We pack teaching kits for a large school-supplies group, which reopens our price every spring. For its technology classes it wants a wooden hydraulic excavator arm kit: a table model that pupils build and work by hand through water.

1. 20,000 kits a year, at no more than €7.00 each, packed.
2. Four movements: turn, boom, stick and bucket. Each is worked by water alone, and pupils must be able to see it. No electrics, no oil.
3. It scoops 10 g of rice from the table, lifts it and tips it into a cup 100 mm tall. It reaches at least 220 mm from its turning axis.
4. A pupil's thumb gives 25 N, 30 N at most. Turn and boom should manage 40°/s, stick and bucket 60°/s.
5. Let go, the loaded arm stays where it is.
6. It turns through at least 45°, with a firm stop at each end.
7. It stands unclamped without tipping, arm fully out. Filled, it weighs under 250 g.
8. Every rigid piece lies flat in our 260 × 120 mm carton.
9. Pupils build it with a small screwdriver and pliers, without glue. Worn parts can be changed.
10. The base also takes the axle brackets of a later wheeled version: four tabs, 8 × 3 mm, on centres 140 mm apart lengthwise and 94 mm across.
11. Bought parts are stock items with at least two sources, so that we can bargain.
12. The maker is a laser-cutting shop for sheet wood. Its thinnest stock is 3 mm, and batches measure 2.8 to 3.2 mm. There is no budget for moulds.

# The design

**What a thumb can do through water**

Each movement needs a pump under the thumb and a cylinder at the joint. Turned or printed cylinders with seals would eat most of €7.00. Plastic syringes cost little, come from many makers, share the Luer nozzle and are clear, so the price aim and the two-source rule both choose them. I join one control syringe to one working syringe with a hose, four times over, with no valve or tank.

The first choice is the ratio of bores. With equal bores the stick would need 40 mm of thumb travel. A 5 mL control of 13.6 mm bore on a 3 mL cylinder of 8.6 mm gives (13.6/8.6)² = 2.5, so the thumb moves 16 mm. I pay in force. With seals that slide at 5 N and 2.5 N, a 25 N thumb leaves (25 − 5)/2.5 − 2.5 = 5.5 N at the cylinder, and 30 N leaves 7.5 N. Drawing back is weaker: 0.9 bar on 58 mm² less the seal's 2.5 N is 2.7 N. Gravity should therefore help the drawn strokes where it can. The boom cylinder lies under the boom and lifts by pushing. The stick cylinder lies on top, so the stick is raised by suction.

The boom is the hard case. Its cylinder turns on the mast 49.5 mm below the boom pivot and pushes a pin 94 mm out along the boom. The lever is shortest with the boom raised, about 20.7 mm, which gives 5.5 × 20.7 = 0.114 N·m. I estimate that the loaded arm asks 4.4 N of the cylinder there, or 22 N of thumb, so it lifts with little to spare. The stick has 2.73 N × 15.6 mm = 0.043 N·m against an estimated 0.037. The bucket has 0.039 N·m at its worst angle, against 0.013.

**Plates in layers**

Twenty-four different wooden shapes make up the 47 wooden pieces. Moulds at even €4,000 a shape would add €4.80 to each kit in the first year, so every piece is flat sheet cut on the laser. Solid wood splits along the grain beside a slot; plywood doesn't, so I take 3 mm plywood. Doubling the thickness would add roughly 100 g and break the mass limit.

A single plate for each link would put the cylinder beside it, 6.6 mm off its middle, and twist a thin plate on a loose pin. I use pairs of plates with the cylinder between them. From the middle outwards, the cradle sides have their inner faces at 5.25 mm, mast and stick at 8.75, and boom and bucket horns at 12.25. That leaves 0.5 mm between faces. Each arm syringe sits in a cradle of two sides and an end plate, 14 mm off its pivot pin. A pair of clamp plates grips the plunger's thumb disc.

Seven 2 mm steel pins, 45 mm long, run in 2.2 mm holes with pushed-on collars. At the boom's cylinder pin, half of 7.5 N acts 11.85 mm from the boom plate: 44 N·mm on a section modulus of 0.785 mm³, or 57 MPa. That is easy for steel, as even mild steel yields above 200 MPa.

The plates join by a tab in a slot. Where a joint must clamp, the tab's end has a 1.6 mm slit for a 2.3 mm self-tapping screw, and the screw's head laps over the slotted plate, or at the mast over the ring below. Such tabs stop 0.2 mm short for each plate that they pass, so the head pulls the joint tight. Slot widths and tab lengths follow the measured sheet. Hole sizes, tab widths and the axle slots stay.

The bucket has four panels between two sides. Its horns slide onto the top panel; the upper back panel then goes over a tab on each horn from another direction, and the screwed sides shut it in. The horns can't slide off, and there is no glue.

**Turning on a flat base**

The mast stands on a 46 mm disc. Under it a 42 mm ring slides on the base round an M3 post with a lock nut. A rack and pinion would need teeth and a guide. A crank cut in one with the disc costs nothing extra. The slew syringe is held still between two posts, and its clamp's eye moves along a line 34.5 mm from the axis, so the crank needs a slot. One leg of a cable tie is the crank pin.

Suction gives 2.73 × 34.5 = 0.094 N·m. With the arm out, I estimate about 6 N under the ring's front edge; at a friction of 0.3 and a radius of 21 mm that asks 0.038 N·m.

A small key stands in the base inside a notch of the ring, whose flanks meet it flat after 25° each way. The middle of the swing lies 7° off the base's long axis. The mast screws' heads and the foot screws' points run in arc slots of the base that go 3° past each stop, so they never act as stops themselves.

**Where the weight sits**

A loose hand unit would free the pupil's position but leave the base light. I put the four controls at the far end of the base, 25 mm apart, where they and their water balance the arm. Bucket and load, stick and boom tip about the front pads with roughly 34 g × 198 mm + 20 g × 148 mm + 27 g × 52 mm, or 0.11 N·m. Base, controls and water hold about 0.14 N·m. A thumb push would still slide so light a kit, so the other fingers must brace against the holder.

Rubber pads 3 mm high keep the screw heads off the table. Four slots near the long edges take the axle brackets.

**Hoses and building**

The hoses are silicone, 4.5 mm outside and 2.5 inside, cut to 35 mm for the slew, 395 for the bucket, 225 for the stick and 200 for the boom. The bucket's hose runs up the arm between the plates and bends to about 7 mm radius in the stick's tail, which is why it must be soft. Whether it kinks there has to be tested before its route is fixed. Dyed water tells the circuits apart.

The pupil fills and bleeds the controls first, then builds the cylinders into their cradles. Turntable and mast follow, then boom, stick and bucket, each with its pins. The bridge and the holder are closed after that, and the bucket's hose goes on last. To change a syringe on the arm, pull one collar from each of its two pins, draw the pins, and open its cradle and clamp. The slew's tie has to be cut and replaced.

**The check**

- Volume and price: the process needs no moulds. The €7.00 is not costed; sheet, cutting, bought parts and packing must be priced before release.
- Four movements by water: met, with four closed circuits and no electrics or oil. The dyed water shows in the clear barrels; on the arm it is seen between the cradle's sides, from above or below.
- Scoop and tip: the bucket holds about 50 cm³, and 10 g of rice fills about 12. Its sides meet the table with the boom about 40° below the drawn pose, of the 55° it has. The teeth are then about 3 mm up, or 2 mm with the stick raised 11°, so scooping from a heap is to be tested. Tipped out with the arm up, the teeth are about 160 mm high, so a 100 mm cup is met.
- Reach: missed. The teeth come to about 213 mm, and only the bucket's back gets further, to about 246. The mast must hold its two pins, and so the whole arm, 8 mm further forward, with the arm's three hoses 8 mm longer. The teeth then come to about 221 mm, with no more load on stick or boom. The mast's new shape has to be worked out together with how far the boom may come down before the bucket meets the table.
- Thumb force: the loaded boom asks an estimated 22 N of the 25 N, and the stick 0.037 of its 0.043 N·m; to be tested, in dense plywood too.
- Speed: the thumb needs about 13 mm/s at most, and a little more once the boom's lever is longer. Met on travel; hose losses to be tested.
- Staying put: missed in dense plywood, and my weakest point. The two seals hold 2.5 + 5/2.5 = 4.5 N, and the loaded boom asks an estimated 4.4 N, which is to be tested. Dense plywood takes the load past 4.5 N, so the boom's cylinder needs a longer lever at the top, from a lower pivot on the mast and a boom that stops lower. Both have to be worked out, and cost thumb travel and lifting height. Each lot of syringes must be checked for drag, which narrows the free choice of source.
- Turning: met, 50° between stops against the 45° asked. Play in flange, disc, eye and slot adds up to about 1 mm, or 1.6° of slack.
- Tipping: to be tested. With the 81 g of arm and load 8 mm further out, the 0.11 N·m becomes about 0.115, against 0.14. The turntable's 0.2 mm end play also lets the bucket sag about 2 mm.
- Mass: about 190 g filled, by estimate, and nearer 220 g if the plywood is dense; to be weighed.
- Carton: met; the largest piece is the base, 230 × 105 mm in 260 × 120 mm.
- Tools and glue: met. The nuts and the tie need the pliers, and the pads bring their own adhesive. Worn parts can be changed.
- Axle brackets: the slots are in place, 8.1 × 3.3 mm in every batch, 0.1 mm over the thickest tab; the fit is to be tested. At 8 × 3 mm they would have no play round the tabs, and if they narrowed with a 2.8 mm sheet they would shut out a 3 mm tab.
- Two sources: to be confirmed; all bought parts are stock items. Syringe bores and flanges vary by maker, so a new source must be measured before cutting.

I have yet to draw the arm's new place on the mast and the boom's longer lever; the model that follows still has the old ones. I won't release the kit for cutting until both are in.

design.py (build123d, millimetres) builds the pieces and their assembly, and ends with product, the parts list, where each made piece names the folder of its shop programs. Its other words: bodies: what moves as one, the first standing still; joins: how the copies of a body hold; joints: a tree, each at 0 in the pose drawn; flexible: thin and springy; stops: copies that meet at the end of a range; loops: pins that close a linkage; couples: gears, screws, belts and cables; cables: drawn only; order: each copy with the way it comes from, and how far; show: about six seconds of the product at work; along: threaded on before the wire is fixed; in_place: wound, tied or threaded where it sits; yearly: how many are made in a year; spec: the ratings, loads, sizes and flows of such a product; drives: what moves each axis; tools: tool points with their payload. Part 1 of 2:

FILE: design.py
"""Wooden hydraulic excavator arm: a laser-cut plywood kit with four axes, each worked by water between two syringes."""

from math import asin, atan2, cos, degrees, hypot, pi, radians, sin, sqrt, tan

from build123d import *


# Sheet and joints: a tab fills its slot, and a screw in the tab's slit laps over the slotted plate
# PLY is set to each batch as measured (2.8 to 3.2): slot widths, tab lengths and layers follow it, while holes, tab widths and the axle slots stay
PLY = 3
TAB, SHORT_TAB = 9, 7
SLOT_PLAY = 0.1  # both ways round a tab that a screw or a second plate holds
SLOT_W, SLOT_L, SHORT_SLOT_L = PLY + SLOT_PLAY, TAB + SLOT_PLAY, SHORT_TAB + SLOT_PLAY
GRIP = 0.1  # of the pressed joints
PRESS_SLOT = PLY - GRIP
TAB_RECESS = 0.2  # for each ply that a screwed tab passes, so that the head clamps thin sheet too
SCREWED_TAB_L = PLY - TAB_RECESS
LEAD_IN = 0.4  # on the corners of each tab
SLIT_W, SLIT_L = 1.6, 7.5
PILOT_D, CLEAR_D = 1.6, 2.5  # the pilots are drilled
SCREW_D, SCREW_L, SCREW_HEAD_D, SCREW_HEAD_H = 2.3, 7, 4.4, 1.9
SCREW_POINT_L, SCREW_POINT_D = 1.8, 0.5
LONG_SCREW_L = 10  # through the turntable's three plies
PIN_D, PIN_L, PIN_HOLE, PIN_CHAMFER = 2, 45, 2.2, 0.2
COLLAR_D, COLLAR_L, COLLAR_R = 5.5, 4, 0.6
COLLAR_BORE, COLLAR_LEAD_IN = PIN_D - 0.1, 0.3  # pressed on the pin
END_PLAY = 0.2  # under each collar and under the slew pivot's washer

# Syringes; lengths run from the flange's middle, and the nozzles are Luer slip cones to ISO 80369-7
NOZZLE_D, NOZZLE_L, NOZZLE_TAPER, NOZZLE_BORE = 4, 10, 0.06, 2
BARREL_WALL, FLANGE_T, THUMB_T, RIB_T = 0.7, 1.4, 1.4, 0.8
SHOULDER, STOP_BEAD = 1, 0.3  # the flat round the nozzle, and the bead in the mouth that stops the piston
LIP_W, LIP_H, LIP_R, LIP_RELIEF, PISTON_PLAY = 1.4, 1, 0.4, 0.6, 0.1  # the piston's sealing lips
RAM_SQUEEZE, CONTROL_SQUEEZE = 0.1, 0.2  # the lips are drawn this far into the bore's wall
RAM_DRAG, CONTROL_DRAG = 2.5, 5  # N to slide the wet pistons, which holds the arm; each lot is bought and checked to it
RIB_PLAY, NECK_RELIEF, NECK_L, NECK_TAPER_L, BACK_DISC_T = 0.4, 1.2, 6, 4, 1  # the plunger's cross of ribs
RAM_BORE, RAM_D, RAM_L, RAM_CONE, RAM_STROKE = 8.6, 10.2, 69, 1, 58  # working syringe, 3 mL, with its stroke up to the stop bead
RAM_FLANGE_L, RAM_FLANGE_W, RAM_WING_W = 20, 12, 10
RAM_THUMB_D, RAM_SHUT, RAM_PISTON_L = 12.5, 7, 7
CONTROL_BORE, CONTROL_D, CONTROL_L, CONTROL_CONE, CONTROL_STROKE = 13.6, 15, 62, 3, 48  # control syringe, marked to 5 mL and holding 7; bores vary by maker
CONTROL_FLANGE_L, CONTROL_FLANGE_W, CONTROL_WING_W = 24, 17, 13.6
CONTROL_THUMB_D, CONTROL_SHUT, CONTROL_PISTON_L = 16, 15, 8
FLANGE_SLOT, THUMB_SLOT, SEAT_PLAY = 2.2, 1.6, 0.4
HOSE_D, HOSE_GRIP = 4.5, 6.5
AREA_RATIO = (CONTROL_BORE / RAM_BORE) ** 2

# Pose in degrees, each link from the one before, and how far the controls are drawn out
SLEW, BOOM_ANGLE, STICK_ANGLE, BUCKET_ANGLE = -7, 47, -55.5, -12.5
CONTROL_DRAWN = (40, 31, 32, 16)

# Ranges from that pose, and what each axis meets at or just past its ends with the others at rest; folded together, the bucket meets the arm sooner
RANGES = {"slew": [-25, 25],  # the notch in the turntable's ring meets the stop key
          "boom": [-55, 4],  # the table, which the bucket meets sooner in that pose; the boom's cradle meets the lug of the stick's
          "stick": [-81, 20],  # the bucket meets the boom's cradle; the two plunger clamps meet
          "bucket": [-60, 0]}  # the barrel's flange meets the stick; the piston bottoms

# Base, with the origin on the table under the slew axis
BASE_L, BASE_W, BASE_R, BASE_FRONT = 230, 105, 5, -26.5
BASE_REAR = BASE_FRONT + BASE_L
PAD_D, PAD_H, PAD_TAPER, PADS = 10, 3, 0.8, ((-17, 41), (189.5, 39))  # under the front end and the holder; they lift the screw heads off the table
DECK = PAD_H + PLY
AXLE_SLOT_X, AXLE_SLOT_Y, AXLE_SLOT_L, AXLE_SLOT_W = (17, 157), 47, 8.1, 3.3  # for the axle brackets of the wheeled version, with tabs of 8 x 3 from sheet of up to 3.2

# Control holder
HOLDER_L, HOLDER_H = 28, 20
HOLDER_X = BASE_REAR - HOLDER_L / 2
WALL_X, WALL_TAB_Y = 179.5, 25
END_Y, END_L = 48, 22
CONTROL_X, CONTROL_PITCH = 199, 25
CONTROL_Y = [(k - 1.5) * CONTROL_PITCH for k in range(4)]  # slew, bucket, stick, boom
CONTROL_Z = DECK + HOLDER_H / 2

# Turntable
PIVOT_D, PIVOT_L, PIVOT_HOLE, PIVOT_HEAD_D, PIVOT_HEAD_H = 3, 16, 3.2, 5.6, 2.4  # M3 post in the base
PIVOT_POINT_L, PIVOT_POINT_D, NUT_NECK_D = 0.4, 2.3, 5.1
NUT_AF, NUT_H, LOCK_NUT_H, WASHER_D, WASHER_T = 5.5, 2.4, 4, 7, 0.5
RING_D, RING_BORE = 42, 7.5  # thrust ring under the disc
TRACK_PLAY, TRACK_PAST = 0.5, 3  # beside the mast screws' heads and the foot screws' points in their arc slots, and degrees past each stop
KEY_L, KEY_TAB, KEY_PLAY = 8, 6, 0.3  # the slew's stop stands in the base, shut in under the disc
KEY_X = (RING_D - KEY_L) / 2
DISC_D, CRANK_W = 46, 7
DISC_Z = DECK + PLY
FOOT_Z = DISC_Z + PLY
FOOT_L, FOOT_IN, FOOT_OUT, FOOT_R, FOOT_SCREW_Y = 19, 4.5, 21, 4, 17
MAST_Z = FOOT_Z + PLY

# Layers across the arm, as the inner faces' distance from its middle
SIDE_PLAY = 0.5
CRADLE_IN = 5.25
LINK_IN = CRADLE_IN + PLY + SIDE_PLAY  # mast and stick
FORK_IN = LINK_IN + PLY + SIDE_PLAY  # boom and bucket horns
BUCKET_IN = 24.5
MAST_TAB_Y = LINK_IN + PLY / 2

# Slew bridge: it holds the barrel still, and the clamp's cable tie slides in a slot of the crank
BRIDGE_X, BRIDGE_Y, BRIDGE_L, BRIDGE_H = 33.5, -39.5, 17.5, 16
POST_PITCH = 2 * CRADLE_IN + PLY
POST_TAB_X, CAP_W, CAP_R = 0.5, 26, 3
SLEW_FLANGE_X, POST_SLOT = 28.5, FLANGE_T + 0.2
EYE_X, EYE_INSET = -5, 5  # the slew clamp's eye, and how far it lies inside the plunger's axis
EYE_Y = BRIDGE_Y + EYE_INSET
CRANK_IN = -EYE_Y - 1  # the slot's ends; it lies square to the barrel in the middle of the slew's range
CRANK_OUT = (EYE_X * sin(radians(RANGES["slew"][0])) - EYE_Y) / cos(radians(RANGES["slew"][0]))

# Mast, in reach from the slew axis and height over the table
MAST_FOOT_W, MAST_TOP_W, MAST_TOP, MAST_LEAN, MAST_R = 21, 17, 116.5, 16, 7
BOOM_PIVOT, LIFT_PIVOT, MAST_SPACER = (14, 110), (12, 60.5), (4, 37.5)
SPACER_W, LEG_W = 13, 3
LEG_X = (MAST_FOOT_W - LEG_W) / 2

# Boom and stick
BOOM_L, BOOM_W, BOOM_END, BOOM_R, BOOM_ROD = 123, 13, 8, 6, 94
STICK_L, STICK_W, STICK_END, STICK_R, STICK_TAIL = 78, 13.5, 7, 5.5, 26
STICK_SPACERS = (17.5, 49)

# Cylinder cradle, from its pivot
CRADLE_OFFSET, CRADLE_W, CRADLE_BACK = 14, 12, 4.5
LUG_W, LUG_END, LUG_R = 11, 4.5, 3
END_PLATE_X, NOZZLE_HOLE = 2.2, 4.8
CRADLE_FLANGE = END_PLATE_X + PLY / 2 + RAM_L
HEAD_L, HEAD_W, HEAD_NOSE, HEAD_R = 9, 17, 3.2, 1
CORNER_R = 2

# Plunger clamp, from its eye
CLAMP_SLOT, CLAMP_SCREW, CLAMP_BACK = 9.5, 5.7, 13.5
CLAMP_HEAD_L, CLAMP_HEAD_W, CLAMP_TAIL_W = 9, 18, 8
CLAMP_HALF = RIB_T / 2 + PLY
EYE_SHUT = RAM_SHUT + CLAMP_SLOT  # from the flange to the eye
CRANK_PLAY = 0.3  # between the slew clamp and the crank under it
SLEW_Z = FOOT_Z + CRANK_PLAY + CLAMP_HALF
TIE_W, TIE_T, TIE_HEAD, TIE_HEAD_H, TIE_PLAY, TIE_SLOT = 1.8, 0.8, 3.6, 2.6, 0.2, 2.1

# Bucket: four facets round a centre that lies in the mouth
FACET_R, FACET_STEP, FACET_GAP = 28.5, 40, 0.3
FACET_ANGLES = [(1.5 - k) * FACET_STEP for k in range(4)]  # top, two backs, lip
FACET_HALF = (FACET_R - PLY / 2) * tan(radians(FACET_STEP / 2)) - FACET_GAP
BUCKET_RIM, BUCKET_R, BUCKET_TIP_R = FACET_R + 1.5 * PLY, 20, 0.6
END_TAB_SHIFT, TOP_FRONT, BACK_TAB = 3, 14.5, 6.5
LIP_ROOT, TOOTH_L, TOOTH_R, TEETH = 17.5, 7, 0.5, 6
HORN_L, HORN_W, HORN_R, HORN_LEAN = 32, 9, 3, 23
HORN_H, HORN_NOSE, HORN_BACK, HORN_ROOT = 15, 4.5, 26, 2.5
HORN_LAP = 6  # cross lap with the top panel
HORN_TAB, HORN_TAB_X = 4, 4  # on the fork's lower prong, and its place on the upper back panel
HINGE_TO_FACET = 23.5


def make_base():
    low, high = RANGES["slew"]
    with BuildPart() as base:
        with BuildSketch():
            with Locations((BASE_FRONT + BASE_L / 2, 0)):
                RectangleRounded(BASE_L, BASE_W, BASE_R)
        extrude(amount=PLY)
        with BuildSketch():
            Circle(PIVOT_HOLE / 2)
            with Locations([(x, side * AXLE_SLOT_Y) for x in AXLE_SLOT_X for side in (-1, 1)]):
                Rectangle(AXLE_SLOT_L, AXLE_SLOT_W)
            with Locations((BRIDGE_X + POST_TAB_X, BRIDGE_Y)), GridLocations(0, POST_PITCH, 1, 2):
                Rectangle(SHORT_SLOT_L, SLOT_W)
            with Locations(Rot(0, 0, SLEW) * Pos(KEY_X, 0)):
                Rectangle(KEY_TAB + SLOT_PLAY, SLOT_W)
            for radius, width in ((MAST_TAB_Y, SCREW_HEAD_D), (FOOT_SCREW_Y, PILOT_D)):
                for side in (-90, 90):
                    with BuildLine(mode=Mode.PRIVATE):
                        track = CenterArc((0, 0), radius, side + SLEW + low - TRACK_PAST, high - low + 2 * TRACK_PAST)
                    SlotArc(track, width + 2 * TRACK_PLAY)
        extrude(amount=PLY, mode=Mode.SUBTRACT)
        extrude(holder_slots(0), amount=PLY, mode=Mode.SUBTRACT)
    return base.part


def holder_slots(origin_x):
    """Base and lid have the same slots, for the wall, the two ends and the four barrel flanges."""
    with BuildSketch() as slots:
        with Locations((WALL_X - origin_x, 0)), GridLocations(0, 2 * WALL_TAB_Y, 1, 2):
            Rectangle(SLOT_W, SLOT_L)
        with Locations((HOLDER_X - origin_x, 0)), GridLocations(0, 2 * END_Y, 1, 2):
            Rectangle(SLOT_L, SLOT_W)
        with Locations([(CONTROL_X - origin_x, y) for y in CONTROL_Y]):
            Rectangle(FLANGE_SLOT, CONTROL_WING_W + SEAT_PLAY)
    return slots.sketch


def make_holder_lid():
    with BuildPart() as lid:
        with BuildSketch():
            RectangleRounded(HOLDER_L, BASE_W, BASE_R)
        extrude(amount=PLY)
        extrude(holder_slots(HOLDER_X), amount=PLY, mode=Mode.SUBTRACT)
    return lid.part


def make_holder_wall():
    with BuildPart() as wall:
        with BuildSketch():
            Rectangle(BASE_W, HOLDER_H)
            with GridLocations(2 * WALL_TAB_Y, 0, 2, 1):
                RectangleRounded(TAB, HOLDER_H + 2 * PLY, LEAD_IN)
            with Locations([(y, 0) for y in CONTROL_Y]):
                Circle((CONTROL_D + SEAT_PLAY) / 2, mode=Mode.SUBTRACT)  # barrel seats
        extrude(amount=PLY)
    return wall.part


def make_holder_end():
    with BuildPart() as end:
        with BuildSketch():
            with Locations((WALL_X + PLY / 2 - HOLDER_X, 0)):
                Rectangle(END_L, HOLDER_H, align=(Align.MIN, Align.CENTER))
            RectangleRounded(TAB, HOLDER_H + 2 * SCREWED_TAB_L, LEAD_IN)
            with GridLocations(0, HOLDER_H + 2 * PLY - SLIT_L, 1, 2):
                Rectangle(SLIT_W, SLIT_L, mode=Mode.SUBTRACT)
        extrude(amount=PLY)
    return end.part


def make_bridge_post():
    """A wing of the barrel's flange drops into its slit from above, and the cap keeps it down."""
    with BuildPart() as post:
        with BuildSketch():
            Rectangle(BRIDGE_L, BRIDGE_H)
            with Locations((POST_TAB_X, 0)):
                RectangleRounded(SHORT_TAB, BRIDGE_H + 2 * SCREWED_TAB_L, LEAD_IN)
                with GridLocations(0, BRIDGE_H + 2 * PLY - SLIT_L, 1, 2):
                    Rectangle(SLIT_W, SLIT_L, mode=Mode.SUBTRACT)
            with Locations((SLEW_FLANGE_X - BRIDGE_X, SLEW_Z - RAM_WING_W / 2 - DECK - BRIDGE_H / 2)):
                Rectangle(POST_SLOT, BRIDGE_H, align=(Align.CENTER, Align.MIN), mode=Mode.SUBTRACT)
        extrude(amount=PLY)
    return post.part


def make_bridge_cap():
    with BuildPart() as cap:
        with BuildSketch():
            RectangleRounded(BRIDGE_L, CAP_W, CAP_R)
            with Locations((POST_TAB_X, 0)), GridLocations(0, POST_PITCH, 1, 2):
                Rectangle(SHORT_SLOT_L, SLOT_W, mode=Mode.SUBTRACT)
        extrude(amount=PLY)
    return cap.part


def make_stop_key():
    """Its tab stands in the base, and its head in the notch of the turntable's ring. The origin lies on the deck."""
    with BuildPart() as key:
        with BuildSketch():
            Rectangle(KEY_L, PLY - KEY_PLAY, align=(Align.CENTER, Align.MIN))
            with Locations((0, -PLY)):
                RectangleRounded(KEY_TAB, PLY + 2 * LEAD_IN, LEAD_IN, align=(Align.CENTER, Align.MIN))
        extrude(amount=PLY)
    return key.part


def make_turntable_ring():
    """Screwed under the disc, it slides on the base and passes the pivot's nut. The flanks of its notch meet the stop key flat."""
    low, high = RANGES["slew"]
    notch_in = KEY_X - KEY_L / 2 - TRACK_PLAY
    notch = [Rot(0, 0, -high) * Pos(notch_in, -PLY / 2), Rot(0, 0, -high) * Pos(RING_D, -PLY / 2), Rot(0, 0, -low) * Pos(RING_D, PLY / 2), Rot(0, 0, -low) * Pos(notch_in, PLY / 2)]
    with BuildPart() as ring:
        with BuildSketch():
            Circle(RING_D / 2)
            Circle(RING_BORE / 2, mode=Mode.SUBTRACT)
            Polygon(*(corner.position for corner in notch), align=None, mode=Mode.SUBTRACT)
            with GridLocations(0, 2 * MAST_TAB_Y, 1, 2):
                Circle(CLEAR_D / 2, mode=Mode.SUBTRACT)
            with GridLocations(0, 2 * FOOT_SCREW_Y, 1, 2):
                Circle(PILOT_D / 2, mode=Mode.SUBTRACT)
        extrude(amount=PLY)
    return ring.part


def make_turntable():
    crank = Rot(0, 0, -SLEW) * Pos(EYE_X, 0)
    with BuildPart() as disc:
        with BuildSketch() as plan:
            Circle(DISC_D / 2)
            with Locations(crank * Pos(0, -CRANK_OUT / 2)):
                SlotCenterToCenter(CRANK_OUT, CRANK_W, rotation=90)
            fillet(plan.vertices().filter_by(lambda v: abs(hypot(v.X, v.Y) - DISC_D / 2) < 0.01 and v.Y < -DISC_D / 4), CORNER_R)
            Circle(PIVOT_HOLE / 2, mode=Mode.SUBTRACT)
            with Locations(crank * Pos(0, -(CRANK_IN + CRANK_OUT) / 2)):
                SlotCenterToCenter(CRANK_OUT - CRANK_IN, TIE_SLOT, rotation=90, mode=Mode.SUBTRACT)
            with GridLocations(0, 2 * MAST_TAB_Y, 1, 2):
                Rectangle(SLOT_L, SLOT_W, mode=Mode.SUBTRACT)
            with GridLocations(0, 2 * FOOT_SCREW_Y, 1, 2):
                Circle(CLEAR_D / 2, mode=Mode.SUBTRACT)
        extrude(amount=PLY)
    return disc.part


def make_mast_foot():
    """Its screw passes foot and disc, and bites in the ring. The mast side's tab passes its slot, and its legs stand in the notches."""
    with BuildPart() as foot:
        with BuildSketch() as plan:
            with Locations((0, (FOOT_IN + FOOT_OUT) / 2)):
                Rectangle(FOOT_L, FOOT_OUT - FOOT_IN)
            fillet(plan.vertices().group_by(Axis.Y)[-1], FOOT_R)
            with Locations((0, MAST_TAB_Y)):
                Rectangle(SLOT_L, SLOT_W, mode=Mode.SUBTRACT)
                with GridLocations(2 * LEG_X, 0, 2, 1):
                    Rectangle(LEG_W + 2 * SLOT_PLAY, SLOT_W, mode=Mode.SUBTRACT)
            with Locations((0, FOOT_SCREW_Y)):
                Circle(CLEAR_D / 2, mode=Mode.SUBTRACT)
        extrude(amount=PLY)
    return foot.part


def make_mast_side():
    """Its origin lies on the table, under the slew axis. Its tab passes foot and disc, and its screw comes up through a round hole in the ring."""
    with BuildPart() as mast:
        with BuildSketch() as side:
            Polygon((-MAST_FOOT_W / 2, MAST_Z), (MAST_FOOT_W / 2, MAST_Z), (MAST_LEAN + MAST_TOP_W / 2, MAST_TOP), (MAST_LEAN - MAST_TOP_W / 2, MAST_TOP), align=None)
            fillet(side.vertices().group_by(Axis.Y)[-1], MAST_R)
            with Locations((0, MAST_Z)):
                RectangleRounded(TAB, 2 * 2 * SCREWED_TAB_L, LEAD_IN)
                with GridLocations(2 * LEG_X, 0, 2, 1):
                    Rectangle(LEG_W, SCREWED_TAB_L, align=(Align.CENTER, Align.MAX))
            with Locations((0, DISC_Z)):
                Rectangle(SLIT_W, SLIT_L, align=(Align.CENTER, Align.MIN), mode=Mode.SUBTRACT)  # it clears the screw's point, and so ends just above the foot
            with Locations(MAST_SPACER):
                Rectangle(SLOT_L, SLOT_W, mode=Mode.SUBTRACT)
            with Locations(BOOM_PIVOT, LIFT_PIVOT):
                Circle(PIN_HOLE / 2, mode=Mode.SUBTRACT)
        extrude(amount=PLY)
    return mast.part


def make_spacer():
    """One holds the mast's sides apart, two the stick's."""
    with BuildPart() as spacer:
        with BuildSketch():
            Rectangle(SPACER_W, 2 * LINK_IN)
            RectangleRounded(TAB, 2 * (LINK_IN + SCREWED_TAB_L), LEAD_IN)
            with GridLocations(0, 2 * (LINK_IN + PLY) - SLIT_L, 1, 2):
                Rectangle(SLIT_W, SLIT_L, mode=Mode.SUBTRACT)
        extrude(amount=PLY)
    return spacer.part


def make_boom_side():
    with BuildPart() as boom:
        with BuildSketch():
            with Locations((BOOM_L / 2, 0)):
                RectangleRounded(BOOM_L + 2 * BOOM_END, BOOM_W, BOOM_R)
            with Locations((0, 0), (BOOM_ROD, 0), (BOOM_L, 0)):
                Circle(PIN_HOLE / 2, mode=Mode.SUBTRACT)
        extrude(amount=PLY)
    return boom.part


def make_stick_side():
    with BuildPart() as stick:
        with BuildSketch():
            with Locations(((STICK_L - STICK_TAIL) / 2, 0)):
                RectangleRounded(STICK_L + STICK_TAIL + 2 * STICK_END, STICK_W, STICK_R)
            with Locations((-STICK_TAIL, 0), (0, 0), (STICK_L, 0)):
                Circle(PIN_HOLE / 2, mode=Mode.SUBTRACT)
            with Locations([(x, 0) for x in STICK_SPACERS]):
                Rectangle(SLOT_L, SLOT_W, mode=Mode.SUBTRACT)
        extrude(amount=PLY)
    return stick.part


def make_cradle_side():
    """The lug's hole is the origin; the barrel lies along x, CRADLE_OFFSET above it.
    The end plate's tab is gripped by its cut edges too, whatever the sheet's thickness; mast or stick then keep the sides on."""
    nose, top = CRADLE_FLANGE + HEAD_NOSE, CRADLE_OFFSET + CRADLE_W / 2
    with BuildPart() as cradle:
        with BuildSketch() as side:
            with Locations((-CRADLE_BACK, top)):
                Rectangle(nose + CRADLE_BACK, CRADLE_W, align=(Align.MIN, Align.MAX))
                Rectangle(LUG_W, top + LUG_END, align=(Align.MIN, Align.MAX))
            fillet(side.vertices().group_by(Axis.Y)[0], LUG_R)
            fillet(side.vertices().sort_by_distance((LUG_W - CRADLE_BACK, top - CRADLE_W, 0))[0], CORNER_R)
            with Locations((nose, CRADLE_OFFSET)):
                RectangleRounded(HEAD_L, HEAD_W, HEAD_R, align=(Align.MAX, Align.CENTER))
            Circle(PIN_HOLE / 2, mode=Mode.SUBTRACT)
            with Locations((END_PLATE_X, CRADLE_OFFSET)):
                Rectangle(PRESS_SLOT, SHORT_TAB - GRIP, mode=Mode.SUBTRACT)
            with Locations((CRADLE_FLANGE, CRADLE_OFFSET)):
                Rectangle(FLANGE_SLOT, RAM_FLANGE_W + SEAT_PLAY, mode=Mode.SUBTRACT)
        extrude(amount=PLY)
    return cradle.part


def make_cradle_end():
    with BuildPart() as end:
        with BuildSketch():
            Rectangle(CRADLE_W, 2 * CRADLE_IN)
            RectangleRounded(SHORT_TAB, 2 * (CRADLE_IN + PLY), LEAD_IN)
            Circle(NOZZLE_HOLE / 2, mode=Mode.SUBTRACT)
        extrude(amount=PLY)
    return end.part


def make_plunger_clamp(inset=0):
    """The T-slot takes the thumb disc and one rib of the plunger; the other rib lies between the two plates of a pair.
    The screw cuts its thread in both plates, and so keeps them a rib apart."""
    with BuildPart() as clamp:
        with BuildSketch():
            with Locations((-CLAMP_BACK, 0)):
                RectangleRounded(CLAMP_HEAD_L, CLAMP_HEAD_W, CORNER_R, align=(Align.MIN, Align.CENTER))
                RectangleRounded(CLAMP_BACK + CLAMP_TAIL_W / 2, CLAMP_TAIL_W, CORNER_R, align=(Align.MIN, Align.CENTER))
                if inset:
                    RectangleRounded(CLAMP_BACK + CLAMP_TAIL_W / 2, CLAMP_HEAD_W / 2, CORNER_R, align=(Align.MIN, Align.MAX))
                Rectangle(CLAMP_BACK - CLAMP_SLOT, THUMB_SLOT, align=(Align.MIN, Align.CENTER), mode=Mode.SUBTRACT)
            with Locations((-CLAMP_SLOT + THUMB_T / 2, 0)):
                Rectangle(THUMB_SLOT, RAM_THUMB_D + SEAT_PLAY, align=(Align.MAX, Align.CENTER), mode=Mode.SUBTRACT)
            with Locations((0, -inset)):
                Circle(PIN_HOLE / 2, mode=Mode.SUBTRACT)
            with Locations((-CLAMP_SCREW, 0)):
                Circle(PILOT_D / 2, mode=Mode.SUBTRACT)
        extrude(amount=PLY)
    return clamp.part


def make_slew_clamp():
    """Its tail is widened toward the turntable, and has its eye there."""
    return make_plunger_clamp(EYE_INSET)


# Each facet's middle, with x along the facet toward the mouth; the top and the upper back have y inward
FACETS = [Rot(0, 0, angle) * Pos(FACET_R, 0) * Rot(0, 0, 90 if angle > 0 else -90) for angle in FACET_ANGLES]
ON_HORNS = Pos(HINGE_TO_FACET, -FACET_R) * Rot(0, 0, 90 - FACET_ANGLES[0])  # the bucket, from its hinge


def make_bucket_side():
    """The mouth lies along y, the back toward +x."""
    corner_r = BUCKET_RIM / cos(radians(FACET_STEP / 2))
    corners = [(corner_r * cos(radians(a)), corner_r * sin(radians(a))) for a in (-FACET_STEP, 0, FACET_STEP)]
    tip = BUCKET_RIM / sin(radians(FACET_ANGLES[0]))
    with BuildPart() as bucket:
        with BuildSketch() as side:
            Polygon((0, -tip), *corners, (0, tip), align=None)
            fillet(side.vertices().filter_by_position(Axis.X, 1, corner_r + 1), BUCKET_R)
            fillet(side.vertices().sort_by(Axis.Y)[0], BUCKET_TIP_R)
            with Locations(FACETS[0] * Pos(TOP_FRONT, 0)):
                Rectangle(TAB, 2 * TAB, align=(Align.MIN, Align.CENTER), mode=Mode.SUBTRACT)
            with Locations([facet * Pos(END_TAB_SHIFT, 0) for facet in FACETS[::3]]):
                Rectangle(SLOT_L, SLOT_W, mode=Mode.SUBTRACT)
            with Locations(FACETS[1:3]):
                Rectangle(BACK_TAB + SLOT_PLAY, SLOT_W, mode=Mode.SUBTRACT)
        extrude(amount=PLY)
    return bucket.part


def make_bucket_top():
    with BuildPart() as top:
        with BuildSketch():
            with Locations((-FACET_HALF, 0)):
                Rectangle(FACET_HALF + TOP_FRONT, 2 * BUCKET_IN, align=(Align.MIN, Align.CENTER))
            with Locations((END_TAB_SHIFT, 0)):
                RectangleRounded(TAB, 2 * (BUCKET_IN + SCREWED_TAB_L), LEAD_IN)
                with GridLocations(0, 2 * (BUCKET_IN + PLY) - SLIT_L, 1, 2):
                    Rectangle(SLIT_W, SLIT_L, mode=Mode.SUBTRACT)
            with Locations((TOP_FRONT, 0)), GridLocations(0, 2 * FORK_IN + PLY, 1, 2):
                Rectangle(HORN_LAP, PRESS_SLOT, align=(Align.MAX, Align.CENTER), mode=Mode.SUBTRACT)
        extrude(amount=PLY)
    return top.part


def make_bucket_back():
    with BuildPart() as back:
        with BuildSketch():
            Rectangle(2 * FACET_HALF, 2 * BUCKET_IN)
            RectangleRounded(BACK_TAB, 2 * (BUCKET_IN + PLY), LEAD_IN)
        extrude(amount=PLY)
    return back.part


def make_bucket_upper_back():
    """It goes over the horns' tabs, across the way that they came on, and so locks them; the bucket's sides then hold it."""
    with BuildPart() as back:
        add(make_bucket_back())
        with BuildSketch():
            with Locations((HORN_TAB_X, 0)), GridLocations(0, 2 * FORK_IN + PLY, 1, 2):
                Rectangle(HORN_TAB + SLOT_PLAY, SLOT_W)
        extrude(amount=PLY, mode=Mode.SUBTRACT)
    return back.part


def make_bucket_lip():
    pitch = 2 * BUCKET_IN / TEETH
    teeth = [(LIP_ROOT + TOOTH_L * (k % 2), k * pitch / 2 - BUCKET_IN) for k in range(2 * TEETH + 1)]
    with BuildPart() as lip:
        with BuildSketch() as plan:
            Polygon((-FACET_HALF, -BUCKET_IN), *teeth, (-FACET_HALF, BUCKET_IN), align=None)
            fillet(plan.vertices().group_by(Axis.X)[-1], TOOTH_R)
            with Locations((END_TAB_SHIFT, 0)):
                RectangleRounded(TAB, 2 * (BUCKET_IN + SCREWED_TAB_L), LEAD_IN)
                with GridLocations(0, 2 * (BUCKET_IN + PLY) - SLIT_L, 1, 2):
                    Rectangle(SLIT_W, SLIT_L, mode=Mode.SUBTRACT)
        extrude(amount=PLY)
    return lip.part


def make_bucket_horn():
    """The hinge hole is the origin; the fork along x laps over the bucket's top panel, and its lower prong runs on to a tab in the upper back."""
    arm = (HORN_L - HORN_ROOT) / cos(radians(HORN_LEAN))
    back = ON_HORNS * FACETS[1]
    prong = (back * Pos(HORN_TAB_X - HORN_TAB / 2, PLY / 2)).position.X
    with BuildPart() as horn:
        with BuildSketch():
            Rectangle(prong, HORN_H / 2, align=(Align.MIN, Align.MAX))
            with Locations(back * Pos(0, PLY / 2)):
                Rectangle(2 * FACET_R, FACET_R, align=(Align.CENTER, Align.MAX), mode=Mode.SUBTRACT)
            with Locations((-HORN_NOSE, 0)):
                RectangleRounded(HORN_NOSE + HORN_BACK, HORN_H, CORNER_R, align=(Align.MIN, Align.CENTER))
            with Locations(Pos(0, HORN_L) * Rot(0, 0, HORN_LEAN) * Pos(0, HORN_W / 2)):
                RectangleRounded(HORN_W, arm + HORN_W / 2, HORN_R, align=(Align.CENTER, Align.MAX))
            with Locations((HINGE_TO_FACET - TOP_FRONT + HORN_LAP, 0)):
                Rectangle(HORN_BACK, PRESS_SLOT, align=(Align.MIN, Align.CENTER), mode=Mode.SUBTRACT)
            with Locations(back * Pos(HORN_TAB_X, -PLY / 2)):
                RectangleRounded(HORN_TAB, PLY + 2 * LEAD_IN, LEAD_IN, align=(Align.CENTER, Align.MIN))
            with Locations((0, 0), (0, HORN_L)):
                Circle(PIN_HOLE / 2, mode=Mode.SUBTRACT)
        extrude(amount=PLY)
    return horn.part


# Bought pieces. A syringe lies along z, its flange on the origin with the wings along x, its nozzle toward -z; the plunger is drawn shut.
def barrel(bore, outside, length, cone, flange_l, flange_w, wing_w):
    root = NOZZLE_D + NOZZLE_TAPER * NOZZLE_L
    floor, mouth = BARREL_WALL - length, FLANGE_T / 2
    with BuildPart() as body:
        with BuildSketch(Plane.XZ):
            Polygon((NOZZLE_BORE / 2, -length - NOZZLE_L), (NOZZLE_D / 2, -length - NOZZLE_L), (root / 2, -length), (root / 2 + SHOULDER, -length), (outside / 2, cone - length), (outside / 2, mouth),
                    (bore / 2 - STOP_BEAD, mouth), (bore / 2 - STOP_BEAD, -mouth), (bore / 2, -mouth), (bore / 2, floor + cone), ((root + SHOULDER) / 2, floor), (NOZZLE_BORE / 2, floor), align=None)
        revolve(axis=Axis.Z)
        with BuildSketch():
            Circle(flange_w / 2)
            RectangleRounded(flange_l, wing_w, wing_w / 3)
            Circle(bore / 2, mode=Mode.SUBTRACT)
        extrude(amount=FLANGE_T / 2, both=True)
    return body.part


def piston(bore, length, cone, piston_l, lips, squeeze):
    front, core = BARREL_WALL - length + cone, bore / 2 - LIP_RELIEF
    nose = front - cone + PISTON_PLAY
    with BuildPart() as seal:
        with BuildSketch(Plane.XZ):
            Polygon((0, nose), (NOZZLE_D / 2, nose), (core, front), (core, front + piston_l), (0, front + piston_l), align=None)
            with Locations(((bore - LIP_H) / 2 + squeeze, front + piston_l / 2)), GridLocations(0, (piston_l - LIP_W - 2 * PISTON_PLAY) / (lips - 1), 1, lips):
                RectangleRounded(LIP_H, LIP_W, LIP_R)
        revolve(axis=Axis.Z)
        with Locations((0, 0, front + piston_l)):
            Cylinder(bore / 4, piston_l / 2, align=(Align.CENTER, Align.CENTER, Align.MAX), mode=Mode.SUBTRACT)
    return seal.part


def plunger(bore, length, cone, piston_l, shut, thumb_d):
    back, rib, neck = BARREL_WALL - length + cone + piston_l, bore / 2 - RIB_PLAY, bore / 2 - NECK_RELIEF
    waist, hip = shut - NECK_L, shut - NECK_L - NECK_TAPER_L
    with BuildPart() as rod:
        for plane in (Plane.XZ, Plane.YZ):
            with BuildSketch(plane):
                Polygon((-rib, back), (rib, back), (rib, hip), (neck, waist), (neck, shut), (-neck, shut), (-neck, waist), (-rib, hip), align=None)
            extrude(amount=RIB_T / 2, both=True)
        with Locations((0, 0, back)):
            Cylinder(bore / 4, piston_l / 2, align=(Align.CENTER, Align.CENTER, Align.MAX))
            Cylinder(bore / 2 - PISTON_PLAY, BACK_DISC_T, align=(Align.CENTER, Align.CENTER, Align.MIN))
        with Locations((0, 0, shut)):
            Cylinder(thumb_d / 2, THUMB_T)
    return rod.part


def make_working_barrel():
    return barrel(RAM_BORE, RAM_D, RAM_L, RAM_CONE, RAM_FLANGE_L, RAM_FLANGE_W, RAM_WING_W)


def make_working_piston():
    return piston(RAM_BORE, RAM_L, RAM_CONE, RAM_PISTON_L, 3, RAM_SQUEEZE)


def make_working_plunger():
    return plunger(RAM_BORE, RAM_L, RAM_CONE, RAM_PISTON_L, RAM_SHUT, RAM_THUMB_D)


def make_control_barrel():
    return barrel(CONTROL_BORE, CONTROL_D, CONTROL_L, CONTROL_CONE, CONTROL_FLANGE_L, CONTROL_FLANGE_W, CONTROL_WING_W)


def make_control_piston():
    return piston(CONTROL_BORE, CONTROL_L, CONTROL_CONE, CONTROL_PISTON_L, 2, CONTROL_SQUEEZE)


def make_control_plunger():
    return plunger(CONTROL_BORE, CONTROL_L, CONTROL_CONE, CONTROL_PISTON_L, CONTROL_SHUT, CONTROL_THUMB_D)


def pan_head_screw(d, length, head_d, head_h, point_l, point_d):
    with BuildPart() as screw:
        with BuildSketch(Plane.XZ) as half:
            Polygon((0, -length), (point_d / 2, -length), (d / 2, point_l - length), (d / 2, 0), (head_d / 2, 0), (head_d / 2, head_h), (0, head_h), align=None)
            fillet(half.vertices().group_by(Axis.Y)[-1].sort_by(Axis.X)[-1], head_h / 2)
        revolve(axis=Axis.Z)
        with BuildSketch(Plane.XY.offset(head_h)):
            Rectangle(d, d / 4)
            Rectangle(d / 4, d)
        extrude(amount=-0.6 * head_h, mode=Mode.SUBTRACT)
    return screw.part


def make_screw():
    return pan_head_screw(SCREW_D, SCREW_L, SCREW_HEAD_D, SCREW_HEAD_H, SCREW_POINT_L, SCREW_POINT_D)


def make_long_screw():
    return pan_head_screw(SCREW_D, LONG_SCREW_L, SCREW_HEAD_D, SCREW_HEAD_H, SCREW_POINT_L, SCREW_POINT_D)


def make_pivot_screw():
    return pan_head_screw(PIVOT_D, PIVOT_L, PIVOT_HEAD_D, PIVOT_HEAD_H, PIVOT_POINT_L, PIVOT_POINT_D)


def make_nut(height=NUT_H):
    with BuildPart() as nut:
        with BuildSketch():
            RegularPolygon(NUT_AF / 2, 6, major_radius=False)
        extrude(amount=NUT_H)
        Cylinder(NUT_NECK_D / 2, height, align=(Align.CENTER, Align.CENTER, Align.MIN))
        Hole(PIVOT_D / 2)
    return nut.part


def make_lock_nut():
    return make_nut(LOCK_NUT_H)


def make_washer():
    with BuildPart() as washer:
        Cylinder(WASHER_D / 2, WASHER_T, align=(Align.CENTER, Align.CENTER, Align.MIN))
        Hole(PIVOT_HOLE / 2)
    return washer.part


def make_pin():
    with BuildPart() as pin:
        Cylinder(PIN_D / 2, PIN_L, align=(Align.CENTER, Align.CENTER, Align.MIN))
        chamfer(pin.edges().filter_by(GeomType.CIRCLE), PIN_CHAMFER)
    return pin.part


def make_collar():
    with BuildPart() as collar:
        Cylinder(COLLAR_D / 2, COLLAR_L, align=(Align.CENTER, Align.CENTER, Align.MIN))
        Hole(COLLAR_BORE / 2)
        chamfer(collar.edges().filter_by(GeomType.CIRCLE).sort_by(SortBy.RADIUS)[:2], COLLAR_LEAD_IN)
        fillet(collar.edges().filter_by(GeomType.CIRCLE).sort_by(SortBy.RADIUS)[-2:], COLLAR_R)
    return collar.part


def make_pad():
    with BuildPart() as pad:
        Cone(PAD_D / 2 - PAD_TAPER, PAD_D / 2, PAD_H, align=(Align.CENTER, Align.CENTER, Align.MAX))
    return pad.part


def make_cable_tie():
    """One leg stands on the z axis, through the clamp's eye and the crank's slot; the other passes round the crank's end, so that the two can't part."""
    low, high = DISC_Z - SLEW_Z - TIE_PLAY / 2, CLAMP_HALF + TIE_PLAY / 2
    inner, outer = -TIE_T / 2, CRANK_IN - CRANK_OUT - CRANK_W / 2
    with BuildPart() as tie:
        with BuildSketch(Plane.YZ):
            with Locations(((inner + outer) / 2, (low + high) / 2)):
                RectangleRounded(inner - outer + 2 * TIE_T, high - low + 2 * TIE_T, TIE_T + TIE_PLAY)
                RectangleRounded(inner - outer, high - low, TIE_PLAY, mode=Mode.SUBTRACT)
        extrude(amount=TIE_W / 2, both=True)
        with Locations((0, (inner + outer) / 2, high)):
            Box(TIE_HEAD, TIE_HEAD, TIE_HEAD_H, align=(Align.CENTER, Align.CENTER, Align.MIN))
    return tie.part


# Frames. In those of the arm x reaches toward the bucket, y points up and z lies along the pins.
TURNTABLE = Rot(0, 0, SLEW)
MAST = TURNTABLE * Location(Plane((0, 0, 0), x_dir=(-1, 0, 0), z_dir=(0, 1, 0)))
BOOM = MAST * Pos(*BOOM_PIVOT) * Rot(0, 0, BOOM_ANGLE)
STICK = BOOM * Pos(BOOM_L, 0) * Rot(0, 0, STICK_ANGLE)
HINGE = STICK * Pos(STICK_L, 0) * Rot(0, 0, BUCKET_ANGLE)
BUCKET = HINGE * ON_HORNS
LIFT_PIN, ROD_PIN, TAIL_PIN, HORN_PIN = MAST * Pos(*LIFT_PIVOT), BOOM * Pos(BOOM_ROD, 0), STICK * Pos(-STICK_TAIL, 0), HINGE * Pos(0, HORN_L)
ACROSS = Rot(90, 0, 0) * Pos(0, 0, -PLY / 2)  # a plate that stands square to its frame's xy plane
ALONG_X = Rot(0, 90, 0)
FLIP = Rot(180, 0, 0)


def cylinder_frames(anchor, eye):
    """The frames of a cradle that turns on the anchor pin and of its clamp on the eye pin, and how far the plunger is out."""
    to = (anchor.inverse() * eye).position
    cradle = anchor * Rot(0, 0, degrees(atan2(to.Y, to.X) - asin(CRADLE_OFFSET / to.length)))
    along = sqrt(to.length**2 - CRADLE_OFFSET**2)
    return cradle, cradle * Pos(along, CRADLE_OFFSET), along - CRADLE_FLANGE - EYE_SHUT


CRADLES, ARM_CLAMPS, ARM_OUT = zip(cylinder_frames(LIFT_PIN, ROD_PIN), cylinder_frames(BOOM, TAIL_PIN), cylinder_frames(STICK, HORN_PIN))
CRANK_EYE = Pos(EYE_X, EYE_Y, SLEW_Z)
SLEW_OUT = SLEW_FLANGE_X - EYE_X - EYE_SHUT

# Working cylinders in the order boom, stick, bucket, slew; the first two clamp screws have their heads on the far side, away from the bucket's hose
CLAMPS = [*ARM_CLAMPS[:2], ARM_CLAMPS[2] * FLIP, Pos(EYE_X, BRIDGE_Y, SLEW_Z) * Rot(0, 0, 180)]
RAM_OUT = [*ARM_OUT, SLEW_OUT]
RAMS = [*(cradle * Pos(CRADLE_FLANGE, CRADLE_OFFSET) * ALONG_X for cradle in CRADLES), Pos(SLEW_FLANGE_X, BRIDGE_Y, SLEW_Z) * Rot(0, -90, 0) * Rot(0, 0, 90)]
CONTROLS = [Pos(CONTROL_X, y, CONTROL_Z) * ALONG_X for y in CONTROL_Y]

# Each pin, with the outer face of the plates that its collars bear on
PINS = [(LIFT_PIN, LINK_IN + PLY), (BOOM, FORK_IN + PLY), (ROD_PIN, FORK_IN + PLY), (STICK, FORK_IN + PLY), (TAIL_PIN, LINK_IN + PLY), (HINGE, FORK_IN + PLY), (HORN_PIN, FORK_IN + PLY)]
POSTS = [Pos(BRIDGE_X, BRIDGE_Y + side * POST_PITCH / 2, DECK + BRIDGE_H / 2) for side in (-1, 1)]
ENDS = [Pos(HOLDER_X, side * END_Y, CONTROL_Z) for side in (-1, 1)]
SPACERS = [MAST * Pos(*MAST_SPACER), *(STICK * Pos(x, 0) for x in STICK_SPACERS)]


def pair(frame, inner):
    """The places of two plates with their inner faces that far to each side of the frame."""
    return [frame * Pos(0, 0, -inner - PLY), frame * Pos(0, 0, inner)]


def facing(frame, half):
    """The places of two screws or collars that bear on the faces that far to each side of the frame."""
    return [frame * Pos(0, 0, -half) * FLIP, frame * Pos(0, 0, half)]

if __name__ == "__main__":
    pad, screw, long_screw, pin, collar = make_pad(), make_screw(), make_long_screw(), make_pin(), make_collar()
    holder_end, bridge_post, mast_foot, mast_side, spacer = make_holder_end(), make_bridge_post(), make_mast_foot(), make_mast_side(), make_spacer()
    boom_side, stick_side, cradle_side, cradle_end, clamp = make_boom_side(), make_stick_side(), make_cradle_side(), make_cradle_end(), make_plunger_clamp()
    slew_clamp, bucket_side, bucket_horn = make_slew_clamp(), make_bucket_side(), make_bucket_horn()
    working_barrel, working_piston, working_plunger = make_working_barrel(), make_working_piston(), make_working_plunger()
    control_barrel, control_piston, control_plunger = make_control_barrel(), make_control_piston(), make_control_plunger()
    assembly = Compound(children=[
        Pos(0, 0, PAD_H) * make_base(),  # Base-1
        *[Pos(x, side * y, PAD_H) * pad for x, y in PADS for side in (-1, 1)],  # Pad
        Pos(WALL_X, 0, CONTROL_Z) * Rot(0, 0, 90) * ACROSS * make_holder_wall(),  # Holder wall-1
        *[place * ACROSS * holder_end for place in ENDS],  # Holder end
        Pos(HOLDER_X, 0, DECK + HOLDER_H) * make_holder_lid(),  # Holder lid-1
        *[at * screw for place in ENDS for at in facing(place, HOLDER_H / 2 + PLY)],  # Holder screw
        *[place * ACROSS * bridge_post for place in POSTS],  # Bridge post
        Pos(BRIDGE_X, BRIDGE_Y, DECK + BRIDGE_H) * make_bridge_cap(),  # Bridge cap-1
        *[at * screw for place in POSTS for at in facing(place * Pos(POST_TAB_X, 0), BRIDGE_H / 2 + PLY)],  # Bridge screw
        Pos(0, 0, PAD_H) * FLIP * make_pivot_screw(),  # Pivot screw-1
        Pos(0, 0, DECK) * make_nut(),  # Pivot nut-1
        Pos(0, 0, FOOT_Z + END_PLAY) * make_washer(),  # Pivot washer-1
        Pos(0, 0, FOOT_Z + END_PLAY + WASHER_T) * make_lock_nut(),  # Pivot lock nut-1
        TURNTABLE * Pos(KEY_X, 0, DECK) * ACROSS * make_stop_key(),  # Stop key-1
        TURNTABLE * Pos(0, 0, DECK) * make_turntable_ring(),  # Turntable ring-1
        TURNTABLE * Pos(0, 0, DISC_Z) * make_turntable(),  # Turntable-1
        *[TURNTABLE * Pos(0, 0, FOOT_Z) * Rot(0, 0, turn) * mast_foot for turn in (180, 0)],  # Mast foot
        *[TURNTABLE * Pos(0, side * FOOT_SCREW_Y, MAST_Z) * long_screw for side in (-1, 1)],  # Foot screw
        *[place * mast_side for place in pair(MAST, LINK_IN)],  # Mast side
        *[TURNTABLE * Pos(0, side * MAST_TAB_Y, DECK) * FLIP * long_screw for side in (-1, 1)],  # Mast screw
        *[place * ACROSS * spacer for place in SPACERS],  # Spacer
        *[at * screw for place in SPACERS for at in facing(place, LINK_IN + PLY)],  # Spacer screw
        *[place * boom_side for place in pair(BOOM, FORK_IN)],  # Boom side
        *[place * stick_side for place in pair(STICK, LINK_IN)],  # Stick side
        *[place * bucket_side for place in pair(BUCKET, BUCKET_IN)],  # Bucket side
        BUCKET * FACETS[0] * ACROSS * make_bucket_top(),  # Bucket top-1
        BUCKET * FACETS[1] * ACROSS * make_bucket_upper_back(),  # Bucket upper back-1
        BUCKET * FACETS[2] * ACROSS * make_bucket_back(),  # Bucket back-1
        BUCKET * FACETS[3] * ACROSS * make_bucket_lip(),  # Bucket lip-1
        *[at * screw for facet in FACETS[::3] for at in facing(BUCKET * facet * Pos(END_TAB_SHIFT, 0), BUCKET_IN + PLY)],  # Bucket screw
        *[place * bucket_horn for place in pair(HINGE, FORK_IN)],  # Bucket horn
        *[place * cradle_side for cradle in CRADLES for place in pair(cradle, CRADLE_IN)],  # Cradle side
        *[cradle * Pos(END_PLATE_X, CRADLE_OFFSET) * Rot(0, 0, 90) * ACROSS * cradle_end for cradle in CRADLES],  # Cradle end
        *[place * clamp for eye in CLAMPS[:3] for place in pair(eye, RIB_T / 2)],  # Plunger clamp
        *[place * slew_clamp for place in pair(CLAMPS[3], RIB_T / 2)],  # Slew clamp
        *[eye * Pos(-CLAMP_SCREW, 0, CLAMP_HALF) * screw for eye in CLAMPS],  # Clamp screw
        CRANK_EYE * make_cable_tie(),  # Cable tie-1
        *[ram * working_barrel for ram in RAMS],  # Working barrel
        *[ram * Pos(0, 0, out) * working_piston for ram, out in zip(RAMS, RAM_OUT)],  # Working piston
        *[ram * Pos(0, 0, out) * working_plunger for ram, out in zip(RAMS, RAM_OUT)],  # Working plunger
        *[place * control_barrel for place in CONTROLS],  # Control barrel
        *[place * Pos(0, 0, out) * control_piston for place, out in zip(CONTROLS, CONTROL_DRAWN)],  # Control piston
        *[place * Pos(0, 0, out) * control_plunger for place, out in zip(CONTROLS, CONTROL_DRAWN)],  # Control plunger
        *[place * Pos(0, 0, -PIN_L / 2) * pin for place, _ in PINS],  # Pin
        *[at * collar for place, half in PINS for at in facing(place, half + END_PLAY)],  # Collar
    ])


def spot(frame, x=0, y=0, z=0):
    return list((frame * Pos(x, y, z)).position)


def way(frame, x=0, y=0, z=0):
    return list(((frame * Pos(x, y, z)).position - frame.position).normalized())


def copies(name, *numbers):
    return [f"{name}-{n}" for n in numbers]


def pinned(n):
    return [f"Pin-{n}", *copies("Collar", 2 * n - 1, 2 * n)]


def cradle_copies(n):
    return [f"Working barrel-{n}", f"Cradle end-{n}", *copies("Cradle side", 2 * n - 1, 2 * n)]


def clamp_copies(n):
    return copies("Plunger clamp", 2 * n - 1, 2 * n) if n <= len(CRADLES) else copies("Slew clamp", 1, 2)


def rod_copies(n):
    return [f"Working plunger-{n}", f"Working piston-{n}", f"Clamp screw-{n}", *clamp_copies(n)]


def put(names, direction, travel):
    return {"put": [names] if isinstance(names, str) else names, "from": direction, "travel": travel}


UP, DOWN = [0, 0, 1], [0, 0, -1]
NEAR, FAR = way(MAST, z=-1), way(MAST, z=1)


def both_sides(name, first, travel=10):
    return [put(f"{name}-{first}", NEAR, travel), put(f"{name}-{first + 1}", FAR, travel)]


def pin_steps(n):
    return [put(f"Pin-{n}", NEAR, PIN_L + 5), *both_sides("Collar", 2 * n - 1, 12)]


def cylinder_group(n, name):
    """A working syringe with its clamp and, on the arm, its cradle."""
    sides = [way(CLAMPS[n - 1], z=-1), way(CLAMPS[n - 1], z=1)]
    steps = [{"put": [f"Working barrel-{n}", f"Working piston-{n}", f"Working plunger-{n}"]},
             *(put(plate, side, 10) for plate, side in zip(clamp_copies(n), sides)), put(f"Clamp screw-{n}", sides[1], 10)]
    if n <= len(CRADLES):
        steps += [put(f"Cradle end-{n}", way(RAMS[n - 1], z=-1), 15), *both_sides("Cradle side", 2 * n - 1)]
    return {"group": name, "steps": steps}


AXES = ("boom", "stick", "bucket", "slew")
BARREL_ON = {"boom": "boom cylinder", "stick": "stick cylinder", "bucket": "bucket cylinder", "slew": "base"}
CONTROL_OF = dict(zip(("slew", "bucket", "stick", "boom"), range(1, 5)))
HOSE_COLOURS = {"slew": "#f08ad0", "bucket": "#7a72e0", "stick": "#ee5c68", "boom": "#52c8a4"}
WATER_COLOURS = {"slew": "#d0186e", "bucket": "#34186e", "stick": "#bc1018", "boom": "#109a48"}
WORKING_SYRINGE = f"syringe 3 mL, Luer slip, bore {RAM_BORE}, rubber piston sliding at {RAM_DRAG} N (water cylinder)"
CONTROL_SYRINGE = f"syringe 5 mL, Luer slip, bore {CONTROL_BORE}, rubber piston sliding at {CONTROL_DRAG} N (hand pump)"
WOODEN = ["Base", "Holder wall", "Holder end", "Holder lid", "Bridge post", "Bridge cap", "Stop key", "Turntable ring", "Turntable", "Mast foot", "Mast side", "Spacer", "Boom side", "Stick side",
          "Cradle side", "Cradle end", "Plunger clamp", "Slew clamp", "Bucket side", "Bucket top", "Bucket upper back", "Bucket back", "Bucket lip", "Bucket horn"]
SCREWS = {"Holder screw": SCREW_L, "Bridge screw": SCREW_L, "Foot screw": LONG_SCREW_L, "Mast screw": LONG_SCREW_L, "Spacer screw": SCREW_L, "Bucket screw": SCREW_L, "Clamp screw": SCREW_L}

# A thumb pushes a control with 25 N, 30 N at most. The working plunger gives that over the ratio of the piston areas, less the drag of both seals:
# 5.5 N and 7.5 N. Drawn back it gives 2.7 N, as water bears no more suction.
# Let go, the two seals hold 2.5 + 5 / 2.5 = 4.5 N at the working plunger, so every axis stays where it is put, unless the plywood is dense:
# at worst the boom asks 3.5 N empty and 4.4 N with its payload (22 N of thumb lift that), the stick 2.4 N pushed and 2.2 N drawn, the bucket 1.9 N.
THUMB_RATED, THUMB_PEAK, SUCTION_BAR = 25, 30, 0.9
SPEEDS = {"slew": 40, "boom": 40, "stick": 60, "bucket": 60}
LINKAGES = {"boom": (LIFT_PIN, BOOM, ROD_PIN), "stick": (BOOM, STICK, TAIL_PIN), "bucket": (STICK, HINGE, HORN_PIN)}  # anchor, axis, eye
PULL = SUCTION_BAR / 10 * pi / 4 * RAM_BORE**2 - RAM_DRAG


def push(thumb):
    return (thumb - CONTROL_DRAG) / AREA_RATIO - RAM_DRAG


RATED_FORCE = {"boom": push(THUMB_RATED), "stick": PULL, "bucket": push(THUMB_RATED), "slew": PULL}  # stick and slew work against their load when drawn back


def plunger_out(axis, angle):
    if axis == "slew":
        return SLEW_FLANGE_X - EYE_SHUT - (EYE_X - EYE_Y * sin(radians(angle))) / cos(radians(angle))
    anchor, joint, eye = LINKAGES[axis]
    return cylinder_frames(anchor, joint * Rot(0, 0, angle) * joint.inverse() * eye)[2]


def torque(axis, force):
    """N m where the lever is shortest."""
    lever = min(abs(plunger_out(axis, angle + 1) - plunger_out(axis, angle)) for angle in range(*RANGES[axis])) / radians(1)
    return round(force * lever / 1000, 3)


def via(body, frame, at, direction):
    return [body, spot(frame, *at), way(frame, *direction)]


def circuit(axis, *through):
    """A hose, pushed over both nozzles, and its water: the column from piston to piston, and what stands in each barrel."""
    n, k = AXES.index(axis), CONTROL_OF[axis] - 1
    control, cylinder, rod, water = f"{axis} control", BARREL_ON[axis], f"{axis} rod", WATER_COLOURS[axis] + " plastic"

    def at_control(body, depth):
        return via(body, CONTROLS[k], (0, 0, depth - CONTROL_L), (0, 0, -1))

    def at_ram(body, depth):
        return via(body, RAMS[n], (0, 0, depth - RAM_L), (0, 0, 1))

    route = [at_control("base", -NOZZLE_L), *through, at_ram(cylinder, -NOZZLE_L)]
    control_floor, ram_floor = BARREL_WALL + CONTROL_CONE, BARREL_WALL + RAM_CONE
    lines = [{"d": HOSE_D, "finish": HOSE_COLOURS[axis] + " plastic", "through": [at_control("base", HOSE_GRIP - NOZZLE_L), *route, at_ram(cylinder, HOSE_GRIP - NOZZLE_L)]},
             {"d": NOZZLE_BORE, "finish": water, "through": [at_control(control, BARREL_WALL + CONTROL_DRAWN[k]), *route, at_ram(rod, BARREL_WALL + RAM_OUT[n])]},
             {"d": CONTROL_BORE - SEAT_PLAY, "finish": water, "through": [at_control(control, control_floor + CONTROL_DRAWN[k]), at_control("base", control_floor)]}]
    if RAM_OUT[n] > RAM_CONE:
        lines.append({"d": RAM_BORE - SEAT_PLAY, "finish": water, "through": [at_ram(cylinder, ram_floor), at_ram(rod, ram_floor + RAM_OUT[n])]})
    return lines


TABLE = Location()
BESIDE_CLAMP = HOSE_D / 2 + 0.1 - LINK_IN  # the bucket's hose lies along the stick's near side, and passes under the rim of the thumb disc

product = {
    "name": "Wooden hydraulic excavator arm kit",
    "yearly": 20000,
    "pieces": {
        **{name: {"folder": name.lower().replace(" ", "_"), "material": "plywood", "finish": "plywood"} for name in WOODEN},
        **{name: {"bought": f"TAPPING {SCREW_D}x{length}"} for name, length in SCREWS.items()},
        "Pivot screw": {"bought": f"ISO7045 M{PIVOT_D}x{PIVOT_L}"},
        "Pivot nut": {"bought": f"ISO4032 M{PIVOT_D}"},
        "Pivot washer": {"bought": f"ISO7089 M{PIVOT_D}"},
        "Pivot lock nut": {"bought": f"ISO10511 M{PIVOT_D}"},
        "Pad": {"bought": f"FOOT {PAD_D}x{PAD_H}"},
        "Pin": {"bought": f"ISO2338 {PIN_D}x{PIN_L}"},  # this long it is sold as a plated model axle
        "Collar": {"bought": "push-on axle collar for 2 mm model shafts, 5.5 x 4", "material": "HDPE", "finish": "#ff8a1e plastic", "grams": 0.1},
        "Cable tie": {"bought": "cable tie 1.8 x 71, nylon, 36 N", "material": "PA6", "finish": "white plastic", "grams": 0.1, "flexible": True},
        "Working barrel": {"bought": WORKING_SYRINGE, "material": "PP", "finish": "clear", "grams": 1.7},
        "Working piston": {"bought": WORKING_SYRINGE, "material": "rubber", "finish": "black rubber", "grams": 0.4},
        "Working plunger": {"bought": WORKING_SYRINGE, "material": "PP", "finish": "#ecebf0 plastic", "grams": 1},
        "Control barrel": {"bought": CONTROL_SYRINGE, "material": "PP", "finish": "clear", "grams": 2.3},
        "Control piston": {"bought": CONTROL_SYRINGE, "material": "rubber", "finish": "black rubber", "grams": 1.1},
        "Control plunger": {"bought": CONTROL_SYRINGE, "material": "PP", "finish": "#ecebf0 plastic", "grams": 1.7},
    },
    # Each pin can turn in all its holes, and is counted with one of the links that it joins
    "bodies": {
        "base": ["Base-1"],
        "turntable": ["Turntable-1", "Turntable ring-1", "Spacer-1", *pinned(1), *pinned(2),
                      *(copy for name in ("Mast foot", "Foot screw", "Mast side", "Mast screw", "Spacer screw") for copy in copies(name, 1, 2))],
        "boom": [*copies("Boom side", 1, 2), *pinned(3)],
        "stick": [*copies("Stick side", 1, 2), *copies("Spacer", 2, 3), *copies("Spacer screw", 3, 4, 5, 6), *pinned(4), *pinned(5)],
        "bucket": ["Bucket top-1", "Bucket upper back-1", "Bucket back-1", "Bucket lip-1", *copies("Bucket screw", 1, 2, 3, 4), *pinned(6), *pinned(7),
                   *(copy for name in ("Bucket side", "Bucket horn") for copy in copies(name, 1, 2))],
        **{f"{axis} cylinder": cradle_copies(n) for n, axis in enumerate(AXES[:3], 1)},
        **{f"{axis} rod": rod_copies(n) for n, axis in enumerate(AXES[:3], 1)},
        "slew rod": [*rod_copies(4), "Cable tie-1"],
        **{f"{axis} control": [f"Control plunger-{n}", f"Control piston-{n}"] for axis, n in CONTROL_OF.items()},
    },
    "joins": [
        *([f"Collar-{n}", f"Pin-{(n + 1) // 2}", "press"] for n in range(1, 2 * len(PINS) + 1)),
        *([f"Cradle side-{n}", f"Cradle end-{(n + 1) // 2}", "press"] for n in range(1, 2 * len(CRADLES) + 1)),
        *([horn, "Bucket top-1", "press"] for horn in copies("Bucket horn", 1, 2)),
        *([name, "Base-1", "glue"] for name in copies("Pad", 1, 2, 3, 4)),  # self-adhesive
    ],
    "joints": [
        {"name": "slew", "type": "hinge", "on": "base", "moves": "turntable", "at": [0, 0, DISC_Z], "axis": UP, "range": RANGES["slew"]},
        {"name": "boom", "type": "hinge", "on": "turntable", "moves": "boom", "at": spot(BOOM), "axis": FAR, "range": RANGES["boom"]},
        {"name": "stick", "type": "hinge", "on": "boom", "moves": "stick", "at": spot(STICK), "axis": FAR, "range": RANGES["stick"]},
        {"name": "bucket", "type": "hinge", "on": "stick", "moves": "bucket", "at": spot(HINGE), "axis": FAR, "range": RANGES["bucket"]},
        *({"name": f"{axis} cylinder swing", "type": "hinge", "on": on, "moves": f"{axis} cylinder", "at": spot(cradle), "axis": FAR}
          for axis, on, cradle in zip(AXES, ("turntable", "turntable", "stick"), CRADLES)),
        *({"name": f"{axis} ram", "type": "slide", "on": BARREL_ON[axis], "moves": f"{axis} rod", "at": spot(ram), "axis": way(ram, z=1), "range": [-out, RAM_STROKE - out]}
          for axis, ram, out in zip(AXES, RAMS, RAM_OUT)),
        *({"name": f"{axis} control", "type": "slide", "on": "base", "moves": f"{axis} control", "at": spot(CONTROLS[n - 1]), "axis": [1, 0, 0], "range": [-CONTROL_DRAWN[n - 1], CONTROL_STROKE - CONTROL_DRAWN[n - 1]]}
          for axis, n in CONTROL_OF.items()),
    ],
    "stops": [{"joint": "slew", "at": end, "between": ["Turntable ring-1", "Stop key-1"]} for end in RANGES["slew"]],
    "loops": [
        *({"between": [f"{axis} rod", axis], "at": spot(eye), "axis": FAR} for axis, eye in zip(AXES, ARM_CLAMPS)),
        {"between": ["turntable", "slew rod"], "type": "slot", "at": spot(CRANK_EYE), "axis": UP, "along": [0, 1, 0]},  # one leg of the cable tie is the crank pin
    ],
    "couples": [{"follows": f"{axis} control", "drive": f"{axis} ram", "ratio": -1 / AREA_RATIO, "cable": True} for axis in AXES],
    # Worked by thumb, with no motor; the torques are the least within each range
    "drives": [{"joint": axis, "by": [f"Working barrel-{n}", f"Working plunger-{n}"], "rated": torque(axis, RATED_FORCE[axis]), "peak": torque(axis, push(THUMB_PEAK)), "speed": SPEEDS[axis]}
               for n, axis in enumerate(AXES, 1)],
    "tools": [{"on": "Bucket lip-1", "at": spot(BUCKET * FACETS[3], LIP_ROOT), "payload_kg": 0.01}],
